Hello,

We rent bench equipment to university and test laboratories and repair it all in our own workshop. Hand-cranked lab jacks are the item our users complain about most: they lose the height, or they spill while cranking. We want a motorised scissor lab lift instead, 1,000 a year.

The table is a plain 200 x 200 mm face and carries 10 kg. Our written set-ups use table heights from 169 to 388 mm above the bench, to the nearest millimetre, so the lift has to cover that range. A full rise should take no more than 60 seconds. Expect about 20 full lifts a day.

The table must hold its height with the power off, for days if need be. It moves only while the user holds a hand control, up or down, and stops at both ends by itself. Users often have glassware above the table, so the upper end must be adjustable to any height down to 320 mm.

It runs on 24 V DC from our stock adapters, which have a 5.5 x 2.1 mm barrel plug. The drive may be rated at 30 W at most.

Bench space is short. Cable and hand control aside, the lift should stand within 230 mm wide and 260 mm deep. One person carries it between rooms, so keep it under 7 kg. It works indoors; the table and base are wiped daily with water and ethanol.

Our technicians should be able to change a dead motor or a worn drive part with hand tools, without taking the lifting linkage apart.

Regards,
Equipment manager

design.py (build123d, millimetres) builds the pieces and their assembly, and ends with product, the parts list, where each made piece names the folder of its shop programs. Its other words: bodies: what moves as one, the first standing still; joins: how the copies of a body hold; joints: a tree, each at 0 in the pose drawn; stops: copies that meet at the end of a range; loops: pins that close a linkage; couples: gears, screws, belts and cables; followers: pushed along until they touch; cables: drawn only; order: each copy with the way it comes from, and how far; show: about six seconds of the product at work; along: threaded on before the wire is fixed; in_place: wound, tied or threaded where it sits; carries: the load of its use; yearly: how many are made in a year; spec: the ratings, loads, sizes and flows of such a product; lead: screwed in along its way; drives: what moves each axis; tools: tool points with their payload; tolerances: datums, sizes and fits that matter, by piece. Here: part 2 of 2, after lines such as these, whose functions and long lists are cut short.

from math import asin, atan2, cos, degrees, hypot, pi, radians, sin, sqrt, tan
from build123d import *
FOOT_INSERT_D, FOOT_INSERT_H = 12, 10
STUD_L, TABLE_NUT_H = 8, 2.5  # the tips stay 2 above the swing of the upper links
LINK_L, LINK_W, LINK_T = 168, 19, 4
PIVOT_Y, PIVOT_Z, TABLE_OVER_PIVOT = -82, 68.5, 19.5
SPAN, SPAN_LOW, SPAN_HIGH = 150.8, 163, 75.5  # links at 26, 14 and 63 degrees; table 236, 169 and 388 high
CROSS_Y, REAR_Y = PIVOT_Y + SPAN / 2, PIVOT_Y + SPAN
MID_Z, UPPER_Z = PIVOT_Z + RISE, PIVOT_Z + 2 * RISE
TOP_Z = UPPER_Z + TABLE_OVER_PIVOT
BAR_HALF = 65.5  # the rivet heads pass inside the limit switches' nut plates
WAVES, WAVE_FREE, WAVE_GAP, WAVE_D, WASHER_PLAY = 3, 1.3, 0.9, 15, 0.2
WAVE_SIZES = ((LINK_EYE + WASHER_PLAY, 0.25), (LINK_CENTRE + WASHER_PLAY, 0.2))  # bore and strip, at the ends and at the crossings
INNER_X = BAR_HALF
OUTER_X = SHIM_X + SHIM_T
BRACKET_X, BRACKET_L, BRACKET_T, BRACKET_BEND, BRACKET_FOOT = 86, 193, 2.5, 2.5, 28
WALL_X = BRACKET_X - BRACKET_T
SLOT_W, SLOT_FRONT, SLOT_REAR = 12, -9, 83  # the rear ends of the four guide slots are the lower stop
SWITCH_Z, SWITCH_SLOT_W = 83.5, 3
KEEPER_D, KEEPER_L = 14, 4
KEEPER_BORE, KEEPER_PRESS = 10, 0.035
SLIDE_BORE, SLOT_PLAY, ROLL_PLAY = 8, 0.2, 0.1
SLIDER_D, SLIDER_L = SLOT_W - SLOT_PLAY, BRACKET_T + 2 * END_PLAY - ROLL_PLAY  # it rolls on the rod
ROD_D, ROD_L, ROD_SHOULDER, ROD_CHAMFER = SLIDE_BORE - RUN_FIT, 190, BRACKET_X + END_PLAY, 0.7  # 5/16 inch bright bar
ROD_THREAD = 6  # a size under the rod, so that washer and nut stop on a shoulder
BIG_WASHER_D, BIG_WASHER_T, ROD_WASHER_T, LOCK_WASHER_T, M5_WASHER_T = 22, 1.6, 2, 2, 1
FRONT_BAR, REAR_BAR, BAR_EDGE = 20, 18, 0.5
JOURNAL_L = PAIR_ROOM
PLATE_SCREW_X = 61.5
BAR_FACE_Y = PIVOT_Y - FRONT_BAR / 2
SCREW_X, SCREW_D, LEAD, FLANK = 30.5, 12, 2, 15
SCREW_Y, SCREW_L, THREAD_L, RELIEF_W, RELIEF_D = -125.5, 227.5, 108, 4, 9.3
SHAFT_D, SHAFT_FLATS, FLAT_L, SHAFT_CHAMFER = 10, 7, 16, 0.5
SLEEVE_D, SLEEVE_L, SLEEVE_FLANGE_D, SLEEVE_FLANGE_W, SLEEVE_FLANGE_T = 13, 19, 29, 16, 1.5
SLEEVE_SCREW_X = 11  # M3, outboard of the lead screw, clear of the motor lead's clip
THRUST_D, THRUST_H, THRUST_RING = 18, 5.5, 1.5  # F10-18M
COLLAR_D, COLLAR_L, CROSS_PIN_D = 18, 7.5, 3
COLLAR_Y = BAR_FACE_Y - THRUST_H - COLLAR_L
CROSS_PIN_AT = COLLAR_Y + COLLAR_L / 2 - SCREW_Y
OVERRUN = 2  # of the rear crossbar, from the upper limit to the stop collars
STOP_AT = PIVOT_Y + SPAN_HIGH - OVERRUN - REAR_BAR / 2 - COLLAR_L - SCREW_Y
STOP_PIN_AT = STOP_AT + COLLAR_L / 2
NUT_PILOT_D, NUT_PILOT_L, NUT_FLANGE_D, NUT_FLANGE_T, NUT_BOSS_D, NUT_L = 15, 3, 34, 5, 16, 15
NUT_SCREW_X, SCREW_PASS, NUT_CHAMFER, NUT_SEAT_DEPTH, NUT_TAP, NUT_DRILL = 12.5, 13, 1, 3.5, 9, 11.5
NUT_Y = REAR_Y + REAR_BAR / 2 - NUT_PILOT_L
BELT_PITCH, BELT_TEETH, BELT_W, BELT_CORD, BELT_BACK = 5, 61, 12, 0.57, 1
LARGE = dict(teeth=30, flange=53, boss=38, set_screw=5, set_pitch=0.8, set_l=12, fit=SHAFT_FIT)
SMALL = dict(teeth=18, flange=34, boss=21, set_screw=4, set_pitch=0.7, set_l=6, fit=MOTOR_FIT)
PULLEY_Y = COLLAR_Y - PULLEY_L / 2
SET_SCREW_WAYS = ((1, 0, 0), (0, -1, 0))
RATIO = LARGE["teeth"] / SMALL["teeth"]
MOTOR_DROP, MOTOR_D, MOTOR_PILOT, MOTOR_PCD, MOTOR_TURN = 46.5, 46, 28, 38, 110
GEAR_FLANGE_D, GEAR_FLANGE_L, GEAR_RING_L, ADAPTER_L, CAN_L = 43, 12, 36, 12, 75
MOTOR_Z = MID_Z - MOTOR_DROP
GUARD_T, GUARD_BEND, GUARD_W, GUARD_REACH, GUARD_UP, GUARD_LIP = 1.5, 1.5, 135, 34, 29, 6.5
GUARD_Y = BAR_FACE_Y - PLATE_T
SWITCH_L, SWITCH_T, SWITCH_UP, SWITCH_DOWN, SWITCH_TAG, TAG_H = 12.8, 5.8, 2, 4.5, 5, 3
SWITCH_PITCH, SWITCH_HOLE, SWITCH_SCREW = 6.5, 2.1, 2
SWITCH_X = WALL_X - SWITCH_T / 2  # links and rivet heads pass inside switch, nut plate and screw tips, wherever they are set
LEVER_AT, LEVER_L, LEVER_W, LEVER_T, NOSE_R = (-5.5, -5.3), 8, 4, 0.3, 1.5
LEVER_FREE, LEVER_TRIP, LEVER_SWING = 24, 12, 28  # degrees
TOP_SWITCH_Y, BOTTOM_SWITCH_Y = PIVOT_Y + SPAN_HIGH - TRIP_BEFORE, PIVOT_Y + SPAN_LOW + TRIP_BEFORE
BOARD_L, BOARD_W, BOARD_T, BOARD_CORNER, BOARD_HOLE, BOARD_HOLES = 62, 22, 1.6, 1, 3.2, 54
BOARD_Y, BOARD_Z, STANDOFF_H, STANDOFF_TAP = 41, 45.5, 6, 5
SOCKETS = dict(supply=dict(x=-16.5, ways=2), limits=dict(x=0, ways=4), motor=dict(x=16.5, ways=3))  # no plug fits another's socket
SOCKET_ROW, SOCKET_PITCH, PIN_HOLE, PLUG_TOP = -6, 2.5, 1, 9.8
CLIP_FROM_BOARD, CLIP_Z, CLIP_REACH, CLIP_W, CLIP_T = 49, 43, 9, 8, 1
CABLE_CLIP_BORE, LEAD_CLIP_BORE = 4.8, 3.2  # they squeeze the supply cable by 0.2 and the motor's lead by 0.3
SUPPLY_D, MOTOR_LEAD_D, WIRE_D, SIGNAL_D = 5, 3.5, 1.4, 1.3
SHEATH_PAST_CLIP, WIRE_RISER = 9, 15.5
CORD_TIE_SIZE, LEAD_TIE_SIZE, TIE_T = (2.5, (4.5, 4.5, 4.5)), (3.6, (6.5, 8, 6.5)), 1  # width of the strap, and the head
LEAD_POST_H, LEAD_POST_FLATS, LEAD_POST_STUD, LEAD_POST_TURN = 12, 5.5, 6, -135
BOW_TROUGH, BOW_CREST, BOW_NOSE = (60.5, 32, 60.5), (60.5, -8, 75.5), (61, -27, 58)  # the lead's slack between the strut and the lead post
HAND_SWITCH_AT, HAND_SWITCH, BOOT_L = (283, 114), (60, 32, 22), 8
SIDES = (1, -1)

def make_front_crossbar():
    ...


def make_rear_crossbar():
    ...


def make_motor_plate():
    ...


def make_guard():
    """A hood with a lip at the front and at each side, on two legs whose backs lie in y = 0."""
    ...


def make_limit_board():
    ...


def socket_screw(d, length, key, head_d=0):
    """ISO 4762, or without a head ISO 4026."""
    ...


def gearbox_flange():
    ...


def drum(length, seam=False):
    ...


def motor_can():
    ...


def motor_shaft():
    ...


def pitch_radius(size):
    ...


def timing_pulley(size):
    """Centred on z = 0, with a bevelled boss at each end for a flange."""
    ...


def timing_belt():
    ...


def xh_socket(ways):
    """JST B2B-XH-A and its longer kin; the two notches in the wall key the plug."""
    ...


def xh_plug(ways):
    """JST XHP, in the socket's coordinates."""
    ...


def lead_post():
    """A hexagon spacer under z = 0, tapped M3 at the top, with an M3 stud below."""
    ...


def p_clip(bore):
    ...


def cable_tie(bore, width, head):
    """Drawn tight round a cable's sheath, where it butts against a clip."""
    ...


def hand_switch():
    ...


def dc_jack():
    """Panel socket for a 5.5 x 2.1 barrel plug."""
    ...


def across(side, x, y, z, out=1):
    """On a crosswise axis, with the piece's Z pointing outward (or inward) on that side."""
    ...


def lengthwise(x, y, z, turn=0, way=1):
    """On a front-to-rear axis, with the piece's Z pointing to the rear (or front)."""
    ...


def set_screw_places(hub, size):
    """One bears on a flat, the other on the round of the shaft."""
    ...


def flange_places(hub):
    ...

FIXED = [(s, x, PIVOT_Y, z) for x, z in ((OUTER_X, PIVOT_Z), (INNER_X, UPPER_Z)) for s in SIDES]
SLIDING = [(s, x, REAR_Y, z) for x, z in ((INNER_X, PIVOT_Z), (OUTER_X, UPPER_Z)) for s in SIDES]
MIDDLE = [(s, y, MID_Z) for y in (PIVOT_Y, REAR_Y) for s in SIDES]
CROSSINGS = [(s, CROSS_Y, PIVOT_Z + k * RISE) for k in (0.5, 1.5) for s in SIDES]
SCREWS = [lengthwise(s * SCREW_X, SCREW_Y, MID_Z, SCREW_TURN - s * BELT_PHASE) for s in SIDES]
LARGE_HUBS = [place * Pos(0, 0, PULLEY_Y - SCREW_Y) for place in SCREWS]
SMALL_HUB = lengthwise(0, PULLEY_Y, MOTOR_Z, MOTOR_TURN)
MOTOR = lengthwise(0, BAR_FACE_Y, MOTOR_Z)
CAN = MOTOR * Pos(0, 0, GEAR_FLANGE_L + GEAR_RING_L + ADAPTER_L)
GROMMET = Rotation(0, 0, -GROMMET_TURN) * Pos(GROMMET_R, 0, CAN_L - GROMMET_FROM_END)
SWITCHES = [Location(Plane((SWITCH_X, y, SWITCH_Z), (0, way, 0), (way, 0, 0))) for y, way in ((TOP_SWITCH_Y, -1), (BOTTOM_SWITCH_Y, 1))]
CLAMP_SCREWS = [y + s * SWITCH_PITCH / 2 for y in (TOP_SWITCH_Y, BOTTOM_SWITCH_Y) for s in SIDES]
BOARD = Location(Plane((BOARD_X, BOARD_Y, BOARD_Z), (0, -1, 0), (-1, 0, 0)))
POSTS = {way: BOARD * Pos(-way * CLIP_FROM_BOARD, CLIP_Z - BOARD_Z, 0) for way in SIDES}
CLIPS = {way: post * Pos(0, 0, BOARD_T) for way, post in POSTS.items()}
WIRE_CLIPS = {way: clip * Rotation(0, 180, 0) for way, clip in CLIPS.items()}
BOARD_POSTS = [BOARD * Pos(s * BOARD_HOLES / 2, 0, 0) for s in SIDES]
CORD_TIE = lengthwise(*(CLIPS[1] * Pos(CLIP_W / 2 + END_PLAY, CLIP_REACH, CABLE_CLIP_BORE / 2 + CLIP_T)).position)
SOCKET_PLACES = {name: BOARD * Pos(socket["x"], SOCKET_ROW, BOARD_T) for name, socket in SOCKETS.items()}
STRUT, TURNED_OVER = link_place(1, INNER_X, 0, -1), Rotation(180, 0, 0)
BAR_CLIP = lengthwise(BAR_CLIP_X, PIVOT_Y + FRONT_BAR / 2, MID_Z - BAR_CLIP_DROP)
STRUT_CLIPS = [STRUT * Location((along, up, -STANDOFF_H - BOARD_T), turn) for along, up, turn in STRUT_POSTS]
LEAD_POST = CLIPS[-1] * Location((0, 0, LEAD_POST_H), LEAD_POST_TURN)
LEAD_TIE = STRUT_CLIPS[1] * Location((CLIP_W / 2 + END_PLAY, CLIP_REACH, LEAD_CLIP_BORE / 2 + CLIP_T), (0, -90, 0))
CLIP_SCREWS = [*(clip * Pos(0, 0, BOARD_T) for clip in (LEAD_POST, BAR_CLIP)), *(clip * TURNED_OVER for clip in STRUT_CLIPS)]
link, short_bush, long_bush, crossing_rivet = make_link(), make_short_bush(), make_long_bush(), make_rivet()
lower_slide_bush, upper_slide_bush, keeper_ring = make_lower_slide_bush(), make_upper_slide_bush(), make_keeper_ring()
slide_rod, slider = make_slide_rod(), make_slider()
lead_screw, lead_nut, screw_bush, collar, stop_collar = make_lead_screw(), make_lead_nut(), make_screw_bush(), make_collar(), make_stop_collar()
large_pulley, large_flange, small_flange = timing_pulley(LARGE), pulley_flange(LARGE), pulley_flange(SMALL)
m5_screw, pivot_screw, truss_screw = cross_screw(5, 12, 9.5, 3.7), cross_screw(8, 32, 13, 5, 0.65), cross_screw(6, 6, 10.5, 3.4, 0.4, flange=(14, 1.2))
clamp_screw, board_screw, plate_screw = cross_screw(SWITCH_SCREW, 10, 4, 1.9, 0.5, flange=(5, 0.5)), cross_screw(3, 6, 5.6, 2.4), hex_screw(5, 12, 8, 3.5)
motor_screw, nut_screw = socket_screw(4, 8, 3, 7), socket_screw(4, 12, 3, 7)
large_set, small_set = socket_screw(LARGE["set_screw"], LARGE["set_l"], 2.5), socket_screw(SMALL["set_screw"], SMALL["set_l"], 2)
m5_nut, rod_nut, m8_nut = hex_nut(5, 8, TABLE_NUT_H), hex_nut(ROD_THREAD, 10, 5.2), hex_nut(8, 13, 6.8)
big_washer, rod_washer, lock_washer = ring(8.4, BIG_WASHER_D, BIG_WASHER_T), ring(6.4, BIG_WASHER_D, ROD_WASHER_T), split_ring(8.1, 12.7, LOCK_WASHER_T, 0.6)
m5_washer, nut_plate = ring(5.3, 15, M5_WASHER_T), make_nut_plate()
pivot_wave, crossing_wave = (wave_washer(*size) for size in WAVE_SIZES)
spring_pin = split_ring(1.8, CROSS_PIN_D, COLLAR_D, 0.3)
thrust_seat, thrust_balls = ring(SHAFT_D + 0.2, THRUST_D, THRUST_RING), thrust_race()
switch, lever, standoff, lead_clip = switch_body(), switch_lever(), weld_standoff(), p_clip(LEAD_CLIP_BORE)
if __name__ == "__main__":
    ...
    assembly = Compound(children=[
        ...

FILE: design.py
        *[across(s, x + LINK_T, y, z) * pivot_wave for s, x, y, z in FIXED + SLIDING],  # Wave washer
        *[across(s, BAR_HALF + JOURNAL_L, y, z) * truss_screw for s, y, z in MIDDLE],  # Truss screw
        *[across(s, x, y, z) * short_bush for s, x, y, z in FIXED[:2]],  # Short bush
        *[across(s, x, y, z) * long_bush for s, x, y, z in FIXED[2:]],  # Long bush
        *[across(s, BRACKET_X, y, z) * big_washer for s, x, y, z in FIXED],  # Large washer
        *[across(s, BRACKET_X + BIG_WASHER_T, y, z) * lock_washer for s, x, y, z in FIXED],  # Lock washer
        *[across(s, BRACKET_X + BIG_WASHER_T + LOCK_WASHER_T, y, z) * pivot_screw for s, x, y, z in FIXED],  # Pivot screw
        *[across(s, x, y, z, -1) * Rotation(0, 0, 30) * m8_nut for s, x, y, z in FIXED],  # Inner nut
        *[across(s, x, y, z) * lower_slide_bush for s, x, y, z in SLIDING[:2]],  # Lower slide bush
        *[across(s, x, y, z) * upper_slide_bush for s, x, y, z in SLIDING[2:]],  # Upper slide bush
        *[across(s, x, y, z, -1) * keeper_ring for s, x, y, z in SLIDING],  # Keeper ring
        *[across(1, 0, REAR_Y, z) * slide_rod for z in (PIVOT_Z, UPPER_Z)],  # Slide rod
        *[across(s, WALL_X + (BRACKET_T - SLIDER_L) / 2, y, z) * slider for s, x, y, z in SLIDING],  # Slider
        *[across(s, ROD_SHOULDER, y, z) * rod_washer for s, x, y, z in SLIDING],  # Rod washer
        *[across(s, ROD_SHOULDER + ROD_WASHER_T, y, z) * rod_nut for s, x, y, z in SLIDING],  # Rod nut
        Location((0, PIVOT_Y, MID_Z)) * make_front_crossbar(),  # Front crossbar-1
        Location((0, REAR_Y, MID_Z)) * make_rear_crossbar(),  # Rear crossbar-1
        *[lengthwise(s * SCREW_X, PIVOT_Y + FRONT_BAR / 2, MID_Z, 90 - 90 * s, -1) * screw_bush for s in SIDES],  # Screw bush
        *[lengthwise(s * (SCREW_X + SLEEVE_SCREW_X), PIVOT_Y + FRONT_BAR / 2 + SLEEVE_FLANGE_T, MID_Z) * board_screw for s in SIDES],  # Bush screw
        *[place * lead_screw for place in SCREWS],  # Lead screw
        *[lengthwise(s * SCREW_X, BAR_FACE_Y - THRUST_RING, MID_Z) * thrust_seat for s in SIDES],  # Thrust seat
        *[lengthwise(s * SCREW_X, BAR_FACE_Y - THRUST_H, MID_Z) * thrust_balls for s in SIDES],  # Thrust race
        *[place * Pos(0, 0, COLLAR_Y - SCREW_Y) * collar for place in SCREWS],  # Collar
        *[place * Pos(0, 0, STOP_AT) * stop_collar for place in SCREWS],  # Stop collar
        *[place * Location((-COLLAR_D / 2, 0, z), (0, 90, 0)) * spring_pin for z in (CROSS_PIN_AT, STOP_PIN_AT) for place in SCREWS],  # Spring pin
        *[lengthwise(s * SCREW_X, NUT_Y, MID_Z) * lead_nut for s in SIDES],  # Lead nut
        *[lengthwise(s * SCREW_X + k * NUT_SCREW_X, NUT_Y + NUT_PILOT_L + NUT_FLANGE_T, MID_Z) * nut_screw for s in SIDES for k in SIDES],  # Nut screw
        lengthwise(0, BAR_FACE_Y, MID_Z, way=-1) * make_motor_plate(),  # Motor plate-1
        Location((0, GUARD_Y, MID_Z)) * make_guard(),  # Guard-1
        *[lengthwise(s * PLATE_SCREW_X, GUARD_Y - GUARD_T, MID_Z, way=-1) * m5_washer for s in SIDES],  # Plate washer
        *[lengthwise(s * PLATE_SCREW_X, GUARD_Y - GUARD_T - M5_WASHER_T, MID_Z, way=-1) * Rotation(0, 0, 30) * plate_screw for s in SIDES],  # Plate screw
        lengthwise(0, GUARD_Y, MID_Z, way=-1) * m5_washer,  # Tension washer-1
        lengthwise(0, GUARD_Y - M5_WASHER_T, MID_Z, way=-1) * socket_screw(5, 12, 4, 8.5),  # Tension screw-1
        MOTOR * gearbox_flange(),  # Gearbox flange-1
        MOTOR * Pos(0, 0, GEAR_FLANGE_L) * drum(GEAR_RING_L),  # Gearbox ring-1
        MOTOR * Pos(0, 0, GEAR_FLANGE_L + GEAR_RING_L) * drum(ADAPTER_L, seam=True),  # Motor adapter-1
        CAN * motor_can(),  # Motor can-1
        MOTOR * Rotation(0, 0, MOTOR_TURN) * motor_shaft(),  # Motor shaft-1
        *[lengthwise(0, GUARD_Y, MOTOR_Z, way=-1) * place * motor_screw for place in PolarLocations(MOTOR_PCD / 2, 2, 90)],  # Motor screw
        *[hub * large_pulley for hub in LARGE_HUBS],  # Large pulley
        *[place * large_flange for hub in LARGE_HUBS for place in flange_places(hub)],  # Large flange
        *[place * large_set for hub in LARGE_HUBS for place in set_screw_places(hub, LARGE)],  # Large set screw
        SMALL_HUB * timing_pulley(SMALL),  # Small pulley-1
        *[place * small_flange for place in flange_places(SMALL_HUB)],  # Small flange
        *[place * small_set for place in set_screw_places(SMALL_HUB, SMALL)],  # Small set screw
        lengthwise(0, PULLEY_Y, MID_Z, way=-1) * timing_belt(),  # Belt-1
        *[across(1, BRACKET_X, y, SWITCH_Z) * clamp_screw for y in CLAMP_SCREWS],  # Clamp screw
        *[place * switch for place in SWITCHES],  # Limit switch
        *[across(1, WALL_X - SWITCH_T, y, SWITCH_Z, -1) * nut_plate for y in (TOP_SWITCH_Y, BOTTOM_SWITCH_Y)],  # Nut plate
        *[place * Location(LEVER_AT, -LEVER_FREE) * lever for place in SWITCHES],  # Switch lever
        *[place * standoff for place in (*BOARD_POSTS, *POSTS.values())],  # Standoff
        BOARD * make_limit_board(),  # Limit board-1
        SOCKET_PLACES["supply"] * xh_socket(SOCKETS["supply"]["ways"]),  # Socket-1
        SOCKET_PLACES["supply"] * xh_plug(SOCKETS["supply"]["ways"]),  # Plug-1
        SOCKET_PLACES["limits"] * xh_socket(SOCKETS["limits"]["ways"]),  # Limit socket-1
        SOCKET_PLACES["limits"] * xh_plug(SOCKETS["limits"]["ways"]),  # Limit plug-1
        SOCKET_PLACES["motor"] * xh_socket(SOCKETS["motor"]["ways"]),  # Motor socket-1
        SOCKET_PLACES["motor"] * xh_plug(SOCKETS["motor"]["ways"]),  # Motor plug-1
        CLIPS[1] * p_clip(CABLE_CLIP_BORE),  # Cable clip-1
        LEAD_POST * lead_post(),  # Lead post-1
        *[clip * Pos(0, 0, BOARD_T) * TURNED_OVER * standoff for clip in STRUT_CLIPS],  # Strut standoff
        *[place * lead_clip for place in (LEAD_POST, *WIRE_CLIPS.values(), BAR_CLIP, *STRUT_CLIPS)],  # Lead clip
        *[place * Pos(0, 0, BOARD_T) * board_screw for place in (*BOARD_POSTS, CLIPS[1])],  # Board screw
        *[place * board_screw for place in CLIP_SCREWS],  # Clip screw
        CORD_TIE * cable_tie(CABLE_CLIP_BORE, *CORD_TIE_SIZE),  # Cord tie-1
        LEAD_TIE * cable_tie(LEAD_CLIP_BORE, *LEAD_TIE_SIZE),  # Cable tie-1
        Location((*HAND_SWITCH_AT, 0)) * hand_switch(),  # Hand switch-1
        across(1, HAND_SWITCH_AT[0] + HAND_SWITCH[0], HAND_SWITCH_AT[1], HAND_SWITCH[2] / 2) * dc_jack(),  # Power jack-1
    ])


def copies(name, *numbers):
    return [f"{name}-{n}" for n in numbers]


def made(folder, material, finish, **more):
    return {"folder": folder, "material": material, "finish": finish, **more}


def bought(name, finish, material, grams, **more):
    return {"bought": name, "finish": finish, "material": material, "grams": grams, **more}


def thread(male, d, pitch, length, x=0, y=0):
    """From z = 0 to z = length."""
    return {"male": male, "d": d, "pitch": pitch, "from": [x, y, 0], "to": [x, y, length]}


def press_seat(d, z):
    """A turned seat about Z, pressed into an H7 bore."""
    return {"features": [{"at": [d / 2, 0, z], "size": "js7", "ra": 0.8}]}


def put(names, way, travel=40):
    return {"put": names, "from": list(way), "travel": travel}


def both_sides(name, right, left, travel=40, out=1):
    return [put(copies(name, *right), (out, 0, 0), travel), put(copies(name, *left), (-out, 0, 0), travel)]


def heading(place, way):
    return list((place * Pos(way)).position - place.position)


def pivot(side, x, y, z):
    return {"at": [side * (x + LINK_T / 2), y, z], "axis": [1, 0, 0]}


def hinge(name, on, moves, where):
    return {"name": name, "type": "hinge", "on": on, "moves": moves, **where}


def set_screw_threads(size):
    rim = pitch_radius(size) - BELT_CORD
    return [{**thread(False, size["set_screw"], size["set_pitch"], 0), "from": [rim * v for v in way], "to": [SHAFT_D / 2 * v for v in way]} for way in SET_SCREW_WAYS]


def crossing(n):
    return [f"{name}-{n}" for name in ("Rivet", "Crossing shim", "Crossing wave washer", "Rivet washer")]


def rod_steps(n):
    """The plain rod is pushed in from the right through both slide bushes; washers and nuts stop on its shoulders."""
    right, left = 2 * n - 1, 2 * n
    return [put(copies("Slide rod", n), RIGHT, ROD_L + 5), *(step for name in ("Slider", "Rod washer", "Rod nut") for step in both_sides(name, [right], [left], 20))]


def pivot_steps(n):
    right, left = 2 * n - 1, 2 * n
    return [step for name in ("Large washer", "Lock washer", "Pivot screw") for step in both_sides(name, [right], [left])] + both_sides("Inner nut", [right], [left], 15, -1)


def switch_steps(n):
    return [{"put": [f"Limit switch-{n}", f"Switch lever-{n}"], "path": [[0, 0, 22], [30, 0, 0]]}, {"put": [f"Nut plate-{n}"], "path": [[0, 0, 12], [30, 0, 0]]},
            put(copies("Clamp screw", 2 * n - 1, 2 * n), RIGHT)]


def plug_lead(name, along, way=-1):
    """A wire's point at its plug, so many pitches from the middle toward the front."""
    return ["base", list((SOCKET_PLACES[name] * Pos(along * SOCKET_PITCH, 0, PLUG_TOP)).position), [way, 0, 0]]


def lead_point(body, place, point, way):
    """A point of the motor's lead, and its heading, in the coordinates of a place."""
    return [body, list((place * Pos(point)).position), heading(place, way)]


def lead_clipped(body, clip, way=1, tie=0, up=0):
    """The motor's lead at both mouths of a P-clip, running along the clip's X or against it, and straight on through a tie of that width."""
    return [lead_point(body, clip, (way * along, CLIP_REACH + up, LEAD_CLIP_BORE / 2 + CLIP_T), (way, 0, 0)) for along in (-CLIP_MOUTH, CLIP_MOUTH + tie)]


def at_clip(clip, bore, along, way, up=0):
    """A cable's point on the axis of a P-clip, so far behind its middle, heading to the rear (1) or front (-1)."""
    return ["base", list((clip * Pos(0, CLIP_REACH + up, bore / 2 + CLIP_T)).position + Vector(0, along, 0)), [0, way, 0]]


def switch_wire(way, switch_y, pole):
    """From the limit plug to the rear (1) or front (-1), through a clip and round that end of the guide slot, to one tag of a limit switch."""
    lane, tag_z = pole * (SIGNAL_D + 0.1) / 2, SWITCH_Z + SWITCH_UP + TAG_H
    x, riser = SWITCH_X + lane + 0.7, switch_y + way * WIRE_RISER
    return {"d": SIGNAL_D, "finish": "black plastic", "through": [
        plug_lead("limits", -way * (1 + pole / 2)),
        ["base", [55 + lane, BOARD_Y + way * 15, 37], [0, way, 0]],
        ["base", [70, BOARD_Y + way * (34 - lane), 38.5], [1, way * 0.4, 0.3]],
        ["base", [79.5 + lane, BOARD_Y + way * 38.5, 47], [0.1, way * 0.5, 1]],
        *(at_clip(WIRE_CLIPS[way], LEAD_CLIP_BORE, way * end * CLIP_MOUTH, way, -lane) for end in (-1, 1)),
        ["base", [x, riser + way * 2, 61], UP], ["base", [x, riser + way, 82], UP],
        ["base", [x, riser - way * 6, tag_z + 1 - lane], [0, -way, 0]],
        ["base", [SWITCH_X, switch_y + way * pole * SWITCH_TAG, tag_z], [0, -way, -0.2]]]}


UP, DOWN, RIGHT, LEFT, FRONT, REAR = (0, 0, 1), (0, 0, -1), (1, 0, 0), (-1, 0, 0), (0, -1, 0), (0, 1, 0)
STAINLESS, BLACK, BRIGHT, BRONZE = "stainless steel 304", "blackened steel", "zinc steel", "phosphor bronze"
GEARMOTOR = "planetary gear motor 46 mm, 24 V 30 W, 51:1, 90 rpm, 1.5 N m"
MICRO_SWITCH = "subminiature micro switch with simulated roller lever, 3 A 30 V DC, normally closed"
LARGE_PULLEY, SMALL_PULLEY = (f"timing pulley HTD 5M, {size['teeth']} teeth, two flanges, bore {SHAFT_D}" for size in (LARGE, SMALL))
RUBBER_FOOT = "rubber foot 31 x 15.5 with M5 steel insert"
THRUST, M5_WASHER = "thrust ball bearing F10-18M", "large washer 5.3 x 15 x 1"
PIVOT_WAVE, CROSSING_WAVE = (f"wave spring washer {bore:g} x {WAVE_D} x {t}, {WAVES} waves, free height {WAVE_FREE}" for bore, t in WAVE_SIZES)
CONNECTORS = {name: f"JST XH {socket['ways']}-way keyed connector pair, 3 A" for name, socket in SOCKETS.items()}
DEGREES_PER_MM = 360 / LEAD * RATIO
MOTOR_LOW, MOTOR_HIGH = (SPAN - SPAN_LOW) * DEGREES_PER_MM, (SPAN - SPAN_HIGH) * DEGREES_PER_MM
STOP_LOW, STOP_HIGH = REAR_Y - SLOT_REAR - SLOT_PLAY / 2, SPAN - SPAN_HIGH + OVERRUN
STANDOFF_THREAD = thread(False, 3, 0.5, -STANDOFF_TAP)
CLIP_MOUTH, SHEATH_END = (CLIP_W + 1) / 2, -CLIP_W / 2 - SHEATH_PAST_CLIP

product = {
    "name": "Motorised scissor lab lift",
    "yearly": 1000,
    "pieces": {
        "Base": made("base", STAINLESS, "polished stainless steel"),
        "Table": made("table", STAINLESS, "polished stainless steel"),
        "Right base bracket": made("right_base_bracket", STAINLESS, "polished stainless steel"),
        "Left base bracket": made("left_base_bracket", STAINLESS, "polished stainless steel"),
        "Right table bracket": made("right_table_bracket", STAINLESS, "polished stainless steel"),
        "Left table bracket": made("left_table_bracket", STAINLESS, "polished stainless steel"),
        "Link": made("link", "structural steel S355", BLACK),
        "Rivet": made("rivet", "cold-heading steel C10C", BRIGHT, set=True),
        "Short bush": made("short_bush", "free-cutting steel 11SMnPb30", BLACK),
        "Long bush": made("long_bush", "free-cutting steel 11SMnPb30", BLACK),
        "Lower slide bush": made("lower_slide_bush", "free-cutting steel 11SMnPb30", BLACK),
        "Upper slide bush": made("upper_slide_bush", "free-cutting steel 11SMnPb30", BLACK),
        "Keeper ring": made("keeper_ring", "free-cutting steel 11SMnPb30", BLACK),
        "Slide rod": made("slide_rod", "alloy steel 42CrMo4", BRIGHT),  # bar bought quenched and tempered
        "Slider": made("slider", BRONZE, "bronze"),
        "Front crossbar": made("front_crossbar", "steel C45", BLACK),
        "Rear crossbar": made("rear_crossbar", "alloy steel 42CrMo4", BLACK),  # bar bought quenched and tempered
        "Lead screw": made("lead_screw", "steel C45", BLACK),
        "Lead nut": made("lead_nut", BRONZE, "bronze"),
        "Screw bush": made("screw_bush", BRONZE, "bronze"),
        "Collar": made("collar", "free-cutting steel 11SMnPb30", BLACK),
        "Stop collar": made("stop_collar", "free-cutting steel 11SMnPb30", BLACK),
        "Motor plate": made("motor_plate", "structural steel S355", "black paint"),
        "Guard": made("guard", "structural steel S355", "black paint"),  # the cold-forming grade S355MC
        "Nut plate": made("nut_plate", "structural steel S355", BLACK),
        "Limit board": made("limit_board", "FR4", "green plastic"),
        "Foot": bought(RUBBER_FOOT, "black rubber", "rubber", 11),
        "Foot insert": bought(RUBBER_FOOT, BRIGHT, "steel", 7, threads=[thread(False, 5, 0.8, FOOT_INSERT_H)]),
        "Foot screw": {"bought": "ISO7045 M5x12"},
        "Table stud": {"bought": f"STUD M5x{STUD_L}", "finish": "stainless steel"},
        "Table nut": {"bought": "ISO4035 M5"},
        "Rivet washer": bought(M5_WASHER, BRIGHT, "steel", 1.2),
        "Crossing wave washer": bought(CROSSING_WAVE, BLACK, "spring steel", 0.2, flexible=True),
        "Wave washer": bought(PIVOT_WAVE, BLACK, "spring steel", 0.15, flexible=True),
        "Crossing shim": bought("nylon shim washer 8.2 x 16 x 0.5", "black plastic", "PA6", 0.1),
        "Pivot shim": bought("nylon shim washer 11.2 x 18 x 0.5", "black plastic", "PA6", 0.1),
        "Truss screw": bought("flanged button head screw M6x6, cross recess, with locking patch", BRIGHT, "steel", 3.5, threads=[thread(True, 6, 1, -6)]),
        "Large washer": bought("large washer 8.4 x 22 x 1.6", BRIGHT, "steel", 4),
        "Lock washer": bought("split lock washer DIN 7980 M8, 8.1 x 12.7 x 2", BRIGHT, "spring steel", 1),
        "Pivot screw": bought("cheese head screw M8x32, cross recess", BRIGHT, "steel", 14.5, threads=[thread(True, 8, 1.25, -32)]),
        "Inner nut": {"bought": "ISO4032 M8"},
        "Rod washer": bought("hardened large washer 6.4 x 22 x 2, 300 HV", BRIGHT, "steel", 5.5),
        "Rod nut": {"bought": f"ISO4032 M{ROD_THREAD}"},
        "Thrust seat": bought(THRUST, "steel", "bearing steel 100Cr6", 2),
        "Thrust race": bought(THRUST, "steel", "bearing steel 100Cr6", 4),
        "Spring pin": bought("spring pin ISO 8752 3x18", BLACK, "spring steel", 0.6),
        "Nut screw": {"bought": "ISO4762 M4x12", "finish": BLACK},
        "Bush screw": {"bought": "ISO7045 M3x6"},
        "Plate washer": bought(M5_WASHER, BRIGHT, "steel", 1.2),
        "Plate screw": bought("hexagon head screw GB 29.2 M5x12, cross recess", BRIGHT, "steel", 3, threads=[thread(True, 5, 0.8, -12)]),
        "Tension washer": bought(M5_WASHER, BRIGHT, "steel", 1.2),
        "Tension screw": {"bought": "ISO4762 M5x12", "finish": BLACK},
        "Gearbox flange": bought(GEARMOTOR, "aluminium", "aluminium", 60, threads=[thread(False, 4, 0.7, 8, p.position.X, p.position.Y) for p in PolarLocations(MOTOR_PCD / 2, 4)]),
        "Gearbox ring": bought(GEARMOTOR, BLACK, "steel", 260),
        "Motor adapter": bought(GEARMOTOR, "aluminium", "aluminium", 40),
        "Motor can": bought(GEARMOTOR, BLACK, "steel", 420),
        "Motor shaft": bought(GEARMOTOR, "steel", "steel", 25),
        "Motor screw": {"bought": "ISO4762 M4x8", "finish": BLACK},
        "Large pulley": bought(LARGE_PULLEY, "aluminium", "aluminium", 73, threads=set_screw_threads(LARGE)),
        "Large flange": bought(LARGE_PULLEY, "aluminium", "aluminium", 4.3),
        "Small pulley": bought(SMALL_PULLEY, "aluminium", "aluminium", 20, threads=set_screw_threads(SMALL)),
        "Small flange": bought(SMALL_PULLEY, "aluminium", "aluminium", 2.3),
        "Large set screw": {"bought": "ISO4026 M5x12", "finish": BLACK},
        "Small set screw": {"bought": "ISO4026 M4x6", "finish": BLACK},
        "Belt": bought("timing belt HTD 305-5M-12", "black rubber", "rubber CR", 9),
        "Clamp screw": bought("pan washer head screw M2x10, cross recess, yellow zinc", "brass", "steel", 0.4, threads=[thread(True, SWITCH_SCREW, 0.4, -10)]),
        "Limit switch": bought(MICRO_SWITCH, "black plastic", "PBT-GF30", 0.6),
        "Switch lever": bought(MICRO_SWITCH, "stainless steel", "stainless spring steel 301", 0.1),
        "Standoff": bought("weld standoff M3 x 6, stainless", "stainless steel", STAINLESS, 1, threads=[STANDOFF_THREAD]),

        "Lead post": bought("hexagon spacer M3 x 12, male-female", BRIGHT, "steel", 2.3,
                            threads=[STANDOFF_THREAD, {**thread(True, 3, 0.5, -LEAD_POST_H - LEAD_POST_STUD), "from": [0, 0, -LEAD_POST_H]}]),
        "Strut standoff": bought("weld standoff M3 x 6, mild steel", BLACK, "mild steel S235", 1, threads=[STANDOFF_THREAD]),
        "Socket": bought(CONNECTORS["supply"], "white plastic", "PA6", 0.3),
        "Plug": bought(CONNECTORS["supply"], "white plastic", "PA6", 0.2),
        "Limit socket": bought(CONNECTORS["limits"], "white plastic", "PA6", 0.5),
        "Limit plug": bought(CONNECTORS["limits"], "white plastic", "PA6", 0.3),
        "Motor socket": bought(CONNECTORS["motor"], "white plastic", "PA6", 0.4),
        "Motor plug": bought(CONNECTORS["motor"], "white plastic", "PA6", 0.25),
        "Cable clip": bought("nylon P-clip 4.8 mm", "black plastic", "PA6", 0.5),
        "Lead clip": bought("nylon P-clip 3.2 mm", "black plastic", "PA6", 0.4),
        "Board screw": {"bought": "ISO7045 M3x6"},
        "Clip screw": {"bought": "ISO7045 M3x6"},
        "Cable tie": bought("cable tie 3.6 mm", "black plastic", "PA6", 0.4),
        "Cord tie": bought("cable tie 2.5 mm", "black plastic", "PA6", 0.2),
        "Hand switch": bought("hand switch: momentary centre-off reversing rocker 10 A, with 1.25 A slow fuse and cord grip", "black plastic", "ABS", 45,
                              threads=[{"male": False, "d": 8, "pitch": 1, "from": [HAND_SWITCH[0], 0, HAND_SWITCH[2] / 2], "to": [HAND_SWITCH[0] - 10, 0, HAND_SWITCH[2] / 2]}]),
        "Power jack": {"bought": "JACK 5.5x2.1"},
    },
    "bodies": {
        "base": ["Base-1"],
        "right lower arm": ["Link-1"], "left lower arm": ["Link-2"],
        "right lower strut": ["Link-3", *crossing(1), *copies("Strut standoff", 1, 2, 3), *copies("Lead clip", 5, 6, 7), *copies("Clip screw", 3, 4, 5), "Cable tie-1"],
        "left lower strut": ["Link-4", *crossing(2)],
        "right upper strut": ["Link-5"], "left upper strut": ["Link-6"],
        "right upper arm": ["Link-7", *crossing(3)], "left upper arm": ["Link-8", *crossing(4)],
        "carriage": ["Front crossbar-1", "Motor plate-1", "Guard-1", "Belt-1", "Gearbox flange-1", "Gearbox ring-1", "Motor adapter-1", "Motor can-1",
                     "Tension washer-1", "Tension screw-1", *copies("Motor screw", 1, 2), "Lead clip-4", "Clip screw-2",
                     *(c for name in ("Pivot shim", "Wave washer", "Truss screw", "Screw bush", "Bush screw", "Thrust seat", "Plate washer", "Plate screw") for c in copies(name, 1, 2))],
        "nut bar": ["Rear crossbar-1", *copies("Lead nut", 1, 2), *copies("Nut screw", 1, 2, 3, 4),
                    *(c for name in ("Pivot shim", "Wave washer", "Truss screw") for c in copies(name, 3, 4))],
        **{body: [*(f"{name}-{n}" for name in ("Lead screw", "Thrust race", "Collar", "Stop collar", "Large pulley")), *copies("Spring pin", n, n + 2),
                  *copies("Large flange", 2 * n - 1, 2 * n), *copies("Large set screw", 2 * n - 1, 2 * n)] for n, body in ((1, "right screw"), (2, "left screw"))},
        "motor output": ["Motor shaft-1", "Small pulley-1", *copies("Small flange", 1, 2), *copies("Small set screw", 1, 2)],
        **{body: [f"Slide rod-{n}", *copies(bush, 1, 2), *copies("Wave washer", 2 * n + 7, 2 * n + 8),
                  *(c for name in ("Keeper ring", "Slider", "Rod washer", "Rod nut") for c in copies(name, 2 * n - 1, 2 * n))]
           for n, body, bush in ((1, "lower slide", "Lower slide bush"), (2, "upper slide", "Upper slide bush"))},
        "table": ["Table-1", "Right table bracket-1", "Left table bracket-1", *copies("Table stud", 1, 2, 3, 4), *copies("Table nut", 1, 2, 3, 4), *copies("Long bush", 1, 2),
                  *copies("Wave washer", 7, 8), *(c for name in ("Large washer", "Lock washer", "Pivot screw", "Inner nut") for c in copies(name, 3, 4))],
        "top lever": ["Switch lever-1"], "bottom lever": ["Switch lever-2"],
    },
    # Screws and nuts that have no lock washer or patch go in with medium threadlocker, which is not listed as a join
    "joins": [
        *([f"Table stud-{n}", "Table-1", "press"] for n in (1, 2, 3, 4)),
        *([f"Rivet-{n}", f"Rivet washer-{n}", "stake"] for n in (1, 2, 3, 4)),
        *([f"Spring pin-{n}", f"{name}-{n}", "press"] for n in (1, 2) for name in ("Collar", "Lead screw")),
        *([f"Spring pin-{n + 2}", f"{name}-{n}", "press"] for n in (1, 2) for name in ("Stop collar", "Lead screw")),
        *([f"Keeper ring-{n + k}", f"{bush}-{n}", "press"] for k, bush in ((0, "Lower slide bush"), (2, "Upper slide bush")) for n in (1, 2)),
        *([post, "Right base bracket-1", "weld"] for post in copies("Standoff", 1, 2, 3, 4)),  # capacitor-discharge stud welds
        *([post, "Link-3", "weld"] for post in copies("Strut standoff", 1, 2, 3)),  # likewise
        *([socket, "Limit board-1", "solder"] for socket in ("Socket-1", "Limit socket-1", "Motor socket-1")),
    ],
    "tolerances": {
        **{bush: press_seat(KEEPER_BORE + KEEPER_PRESS, -KEEPER_L / 2) for bush in ("Lower slide bush", "Upper slide bush")},
    },
    "joints": [
        hinge("right lower pivot", "base", "right lower arm", pivot(*FIXED[0])),
        hinge("left lower pivot", "base", "left lower arm", pivot(*FIXED[1])),
        hinge("right lower crossing", "right lower arm", "right lower strut", pivot(1, OUTER_X, *CROSSINGS[0][1:])),
        hinge("left lower crossing", "left lower arm", "left lower strut", pivot(-1, OUTER_X, *CROSSINGS[1][1:])),
        hinge("lower rod", "right lower strut", "lower slide", pivot(*SLIDING[0])),
        hinge("front middle pivot", "right lower strut", "carriage", pivot(1, INNER_X, PIVOT_Y, MID_Z)),
        # The one driven axis: 73 turns of the motor close the crossbars by 87.5 and raise the table by 219; the limit switches end the range.
        {"name": "motor", "type": "hinge", "on": "carriage", "moves": "motor output", "at": [0, BAR_FACE_Y, MOTOR_Z], "axis": REAR, "range": [MOTOR_LOW, MOTOR_HIGH]},
        hinge("right screw", "carriage", "right screw", {"at": [SCREW_X, PIVOT_Y, MID_Z], "axis": REAR}),
        hinge("left screw", "carriage", "left screw", {"at": [-SCREW_X, PIVOT_Y, MID_Z], "axis": REAR}),
        {"name": "stroke", "type": "slide", "on": "carriage", "moves": "nut bar", "at": [0, REAR_Y, MID_Z], "axis": FRONT},
        hinge("right front upper link", "carriage", "right upper strut", pivot(1, OUTER_X, PIVOT_Y, MID_Z)),
        hinge("left front upper link", "carriage", "left upper strut", pivot(-1, OUTER_X, PIVOT_Y, MID_Z)),
        hinge("right rear upper link", "nut bar", "right upper arm", pivot(1, INNER_X, REAR_Y, MID_Z)),
        hinge("left rear upper link", "nut bar", "left upper arm", pivot(-1, INNER_X, REAR_Y, MID_Z)),
        hinge("table pivot", "right upper arm", "table", pivot(*FIXED[2])),
        hinge("upper rod", "right upper strut", "upper slide", pivot(*SLIDING[2])),
        *({"name": f"{name} switch", "type": "hinge", "on": "base", "moves": f"{name} lever", "at": list((place * Pos(*LEVER_AT)).position),
           "axis": heading(place, UP), "range": [0, LEVER_SWING]} for name, place in zip(("top", "bottom"), SWITCHES)),
    ],
    # Metal meets metal 2 of stroke beyond each limit switch.
    "stops": [{"joint": "stroke", "at": STOP_LOW, "between": ["Slider-1", "Right base bracket-1"]},
              {"joint": "stroke", "at": STOP_HIGH, "between": ["Rear crossbar-1", "Stop collar-1"]}],
    "loops": [
        {"between": ["base", "lower slide"], "type": "slot", "along": REAR, **pivot(*SLIDING[0])},
        {"between": ["left lower strut", "lower slide"], **pivot(*SLIDING[1])},
        {"between": ["left lower strut", "carriage"], **pivot(-1, INNER_X, PIVOT_Y, MID_Z)},
        {"between": ["right lower arm", "nut bar"], **pivot(1, OUTER_X, REAR_Y, MID_Z)},
        {"between": ["left lower arm", "nut bar"], **pivot(-1, OUTER_X, REAR_Y, MID_Z)},
        {"between": ["right upper strut", "right upper arm"], **pivot(1, OUTER_X, *CROSSINGS[2][1:])},
        {"between": ["left upper strut", "left upper arm"], **pivot(-1, OUTER_X, *CROSSINGS[3][1:])},
        {"between": ["left upper arm", "table"], **pivot(*FIXED[3])},
        {"between": ["table", "upper slide"], "type": "slot", "along": REAR, **pivot(*SLIDING[2])},
        {"between": ["left upper strut", "upper slide"], **pivot(*SLIDING[3])},
    ],
    "couples": [
        {"follows": "right screw", "drive": "motor", "between": ["Large pulley-1", "Small pulley-1"], "belt": "Belt-1", "ratio": 1 / RATIO},
        {"follows": "left screw", "drive": "motor", "between": ["Large pulley-2", "Small pulley-1"], "belt": "Belt-1", "ratio": 1 / RATIO},
        {"follows": "stroke", "drive": "right screw", "ratio": LEAD / 360, "between": ["Lead nut-1", "Lead screw-1"]},  # the left screw pulls its nut alike
    ],
    "followers": [{"joint": f"{name} switch", "between": [f"Switch lever-{n}", "Lower slide bush-1"], "toward": -1} for n, name in ((1, "top"), (2, "bottom"))],
    # The gearmotor could give 3 N m, but its driver passes no more than the rated current, 8 % over at the most.
    "drives": [{"joint": "motor", "by": ["Gearbox flange-1", "Motor shaft-1"], "rated": 1.5, "peak": 1.6, "speed": 540}],
    "tools": [{"on": "Table-1", "at": [0, 0, TOP_Z], "payload_kg": 10}],
    "carries": [{"on": ["Table-1"], "newtons": 98}],
    # The scissors and the belt are open; the motor runs only while the rocker is held, and moves the table at 2 to 14 mm/s.
    # Supply: one rail, 24 V DC from a 2.5 A plug-in adapter, through the power jack, the hand switch's 1.25 A slow fuse and its reversing rocker,
    #   which springs to off and so is also the stop button. The 5 mm cable brings both poles to J1 (2-way) of the limit board; J1.1 positive raises the table.
    # Driver: J1 - F1 (0.75 A resettable) - bridge D4 to D7 - U1 (DRV8871, 3.6 A), which follows the polarity at J1 and chops the motor's current at 1.25 A
    #   within microseconds, at the start too. 10 kg takes 0.8 A for the first second from the lowest table, and under 0.5 A from 240 up.
    #   The worst jam (highest table, 1.35 A, thread friction 0.10) puts 2.9 kN on the table: 265 MPa in the S355 links and 550 in the 42CrMo4 rods, both under yield.
    # Motor (1.25 A rated): U1 - bottom switch and top switch on J3 (4-way) - J2 (3-way) - the two-core lead. D3 clamps the winding's kick when a contact opens.
    # Limit switches: normally closed, two wires each; D1 and D2 bridge them for the way back. No brake or encoder: the threads lock themselves.
    # A pull on the hand switch ends at the cable clip and the cord tie behind it.
    # The motor's lead follows the links: forward along the motor, across the back of the front crossbar, and down the inner face of the right lower strut.
    #   Five clips grip it, and it flexes only in two bows: 59 long from the crossbar to the strut, and 108 long from the strut to the lead post.
    #   The first passes under the right screw's plain shank; the second bows forward, in front of the slide rod. Neither bends tighter than R13.
    # The first bow is drawn without its slack, and so are the top switch's wires, which are 60 longer so that it can slide
    "cables": [
        {"d": SUPPLY_D, "finish": "black rubber", "through": [
            *(at_clip(CLIPS[1], CABLE_CLIP_BORE, along, 1) for along in (SHEATH_END, -CLIP_MOUTH, CLIP_MOUTH)),
            ["base", [92, 114, 57.5], [1, 0.05, 0.25]], ["base", [150, 114, 65], RIGHT], ["base", [196, 114, 59], [1, 0, -0.25]],
            ["base", [HAND_SWITCH_AT[0] - BOOT_L, HAND_SWITCH_AT[1], HAND_SWITCH[2] / 2], RIGHT]]},
        *({"d": WIRE_D, "finish": "black plastic", "through": [
            plug_lead("supply", pole / 2), ["base", [60 - pole, 63.5 - pole, 46 + pole], [0, 1, 0.3]], ["base", [66, 69.5, 50 + pole], [1, 0.4, 0.3]],
            at_clip(CLIPS[1], CABLE_CLIP_BORE, SHEATH_END, 1, pole)]} for pole in SIDES),
        {"d": MOTOR_LEAD_D, "finish": "black rubber", "through": [
            *(lead_point("carriage", CAN * GROMMET, (0, 0, -run), DOWN) for run in (0, 80)),
            *lead_clipped("carriage", BAR_CLIP),
            *lead_clipped("right lower strut", STRUT_CLIPS[0], -1), *lead_clipped("right lower strut", STRUT_CLIPS[1], tie=LEAD_TIE_SIZE[0]),
            *lead_clipped("right lower strut", STRUT_CLIPS[2]),
            *(["right lower strut", list(point), FRONT] for point in (BOW_TROUGH, BOW_CREST)), ["base", list(BOW_NOSE), DOWN],
            *lead_clipped("base", LEAD_POST)]},
        *({"d": SIGNAL_D, "finish": "black plastic", "through": [
            lead_clipped("base", LEAD_POST, up=-0.7 * pole)[1], ["base", [61, -6, 31.5 + 0.7 * pole], REAR],
            ["base", [59 + pole, 5, 39], [0, 1, 0.7]], ["base", [58.5 + pole, 16, 43.5], REAR], plug_lead("motor", pole, 1)]} for pole in SIDES),
        *(switch_wire(way, y, pole) for way, y in ((-1, TOP_SWITCH_Y), (1, BOTTOM_SWITCH_Y)) for pole in SIDES),
    ],
    "order": [
        {"put": ["Base-1"]},
        {"group": "switch side", "steps": [
            {"put": ["Right base bracket-1"]},
            put(copies("Standoff", 1, 2, 3, 4), LEFT),
            {"group": "board", "steps": [{"put": ["Limit board-1"]}, put(["Socket-1", "Plug-1"], LEFT),
                                         put(["Limit socket-1", "Limit plug-1"], LEFT), put(["Motor socket-1", "Motor plug-1"], LEFT)]},
            put(["@board"], LEFT), put(copies("Lead clip", 2, 3), LEFT), put(["Cable clip-1", "Lead post-1"], LEFT), put(["Lead clip-1"], LEFT),
            put([*copies("Board screw", 1, 2, 3), "Clip screw-1"], LEFT),
            {"put": ["Cord tie-1"], "in_place": "tied"}]},
        put(["@switch side"], UP), put(["Left base bracket-1"], UP),
        *(put([f"Foot-{n}", f"Foot insert-{n}"], DOWN) for n in (1, 2, 3, 4)),
        put(copies("Foot screw", 1, 2, 3, 4), UP, 80),
        {"group": "linkage", "steps": [
            {"put": ["Front crossbar-1"]},
            put(copies("Screw bush", 1, 2), REAR), put(copies("Bush screw", 1, 2), REAR),
            *(step for n, hub in zip((1, 2), LARGE_HUBS) for step in (
                {"group": f"screw {n}", "steps": [{"put": [f"Lead screw-{n}"]}, put([f"Stop collar-{n}"], FRONT, 115), put([f"Spring pin-{n + 2}"], heading(hub, LEFT), 25)]},
                put([f"@screw {n}"], REAR, 70))),
            *(put([f"Thrust seat-{n}", f"Thrust race-{n}"], FRONT) for n in (1, 2)), put(copies("Collar", 1, 2), FRONT),
            *(put([f"Spring pin-{n}"], heading(hub, LEFT), 25) for n, hub in zip((1, 2), LARGE_HUBS)),
            {"group": "motor", "steps": [
                {"put": ["Motor plate-1"]},
                put(["Gearbox flange-1", "Gearbox ring-1", "Motor adapter-1", "Motor can-1", "Motor shaft-1"], REAR),
                put(copies("Motor screw", 1, 2), FRONT)]},
            # The tension screw holds the plate, raised, while the pulleys and the belt go on; its key passes between the large pulleys to tighten it, pulled down.
            put(["@motor"], FRONT, 150), put(["Tension washer-1"], FRONT), put(["Tension screw-1"], FRONT),
            put(["Lead clip-4"], REAR, 15), put(["Clip screw-2"], REAR, 15),
            put(["Rear crossbar-1"], REAR, 50),
            *({**put([f"Lead nut-{n}"], REAR, 32), "lead": LEAD, "at": [s * SCREW_X, NUT_Y, MID_Z]} for n, s in zip((1, 2), SIDES)),
            put(copies("Nut screw", 1, 2, 3, 4), REAR),
            # The motor's lead is clipped to the right lower strut while that is still loose.
            {"group": "lead strut", "steps": [
                {"put": ["Link-3"]}, put(copies("Strut standoff", 1, 2, 3), LEFT), put(copies("Lead clip", 5, 6, 7), LEFT), put(copies("Clip screw", 3, 4, 5), LEFT),
                {"put": ["Cable tie-1"], "in_place": "tied"}]},
            put(["@lead strut"], RIGHT), *both_sides("Link", [7], [4, 8]),
            *both_sides("Pivot shim", [1, 3], [2, 4]), *both_sides("Crossing shim", [1, 3], [2, 4]), *both_sides("Link", [1, 5], [2, 6]),
            *both_sides("Wave washer", [1, 3], [2, 4]), *both_sides("Truss screw", [1, 3], [2, 4]), *both_sides("Rivet", [1, 3], [2, 4]),
            *(step for name in ("Crossing wave washer", "Rivet washer") for step in both_sides(name, [1, 3], [2, 4], 15, -1)),
            put(["Small pulley-1", *copies("Small flange", 1, 2)], FRONT),
            *(put([f"Small set screw-{n}"], heading(SMALL_HUB, way), 12) for n, way in enumerate(SET_SCREW_WAYS, 1)),
            *(step for n, hub in zip((1, 2), LARGE_HUBS) for step in (
                put([f"Large pulley-{n}", *copies("Large flange", 2 * n - 1, 2 * n)], FRONT),
                *(put([f"Large set screw-{k}"], heading(hub, way), 21) for k, way in enumerate(SET_SCREW_WAYS, 2 * n - 1)))),
            {"put": ["Belt-1"], "in_place": "threaded"},  # endless: laid over the flanges with the motor plate raised
            put(["Guard-1"], UP, 45), *both_sides("Plate washer", [1], [2], 20), put(copies("Plate screw", 1, 2), FRONT),
            *both_sides("Wave washer", [5, 7, 9, 11], [6, 8, 10, 12]),
            *(step for name in ("Short bush", "Long bush", "Lower slide bush", "Upper slide bush") for step in both_sides(name, [1], [2])),
            *both_sides("Keeper ring", [1, 3], [2, 4], 15, -1)]},
        put(["@linkage"], UP, 60),
        *pivot_steps(1), *rod_steps(1),
        *switch_steps(1), *switch_steps(2),
        {"group": "table", "steps": [
            {"put": ["Table-1"]}, put(copies("Table stud", 1, 2, 3, 4), UP),
            put(["Right table bracket-1", "Left table bracket-1"], DOWN), put(copies("Table nut", 1, 2, 3, 4), DOWN)]},
        put(["@table"], UP, 50),
        *pivot_steps(2), *rod_steps(2),
        put(["Hand switch-1"], UP), put(["Power jack-1"], RIGHT),
    ],
    "show": [{"move": {"motor": MOTOR_LOW}, "seconds": 1}, {"move": {"motor": MOTOR_HIGH}, "seconds": 3.5}, {"move": {"motor": 0}, "seconds": 2.5}],
    "spec": {
        "grams": 6000,
        "volts": 24, "watts": 30,
        "work": [{"drive": "motor", "by": "motor", "out": "stroke", "travel": SPAN_LOW - SPAN_HIGH, "newtons": 1100, "rated": 1500}],
    },
}
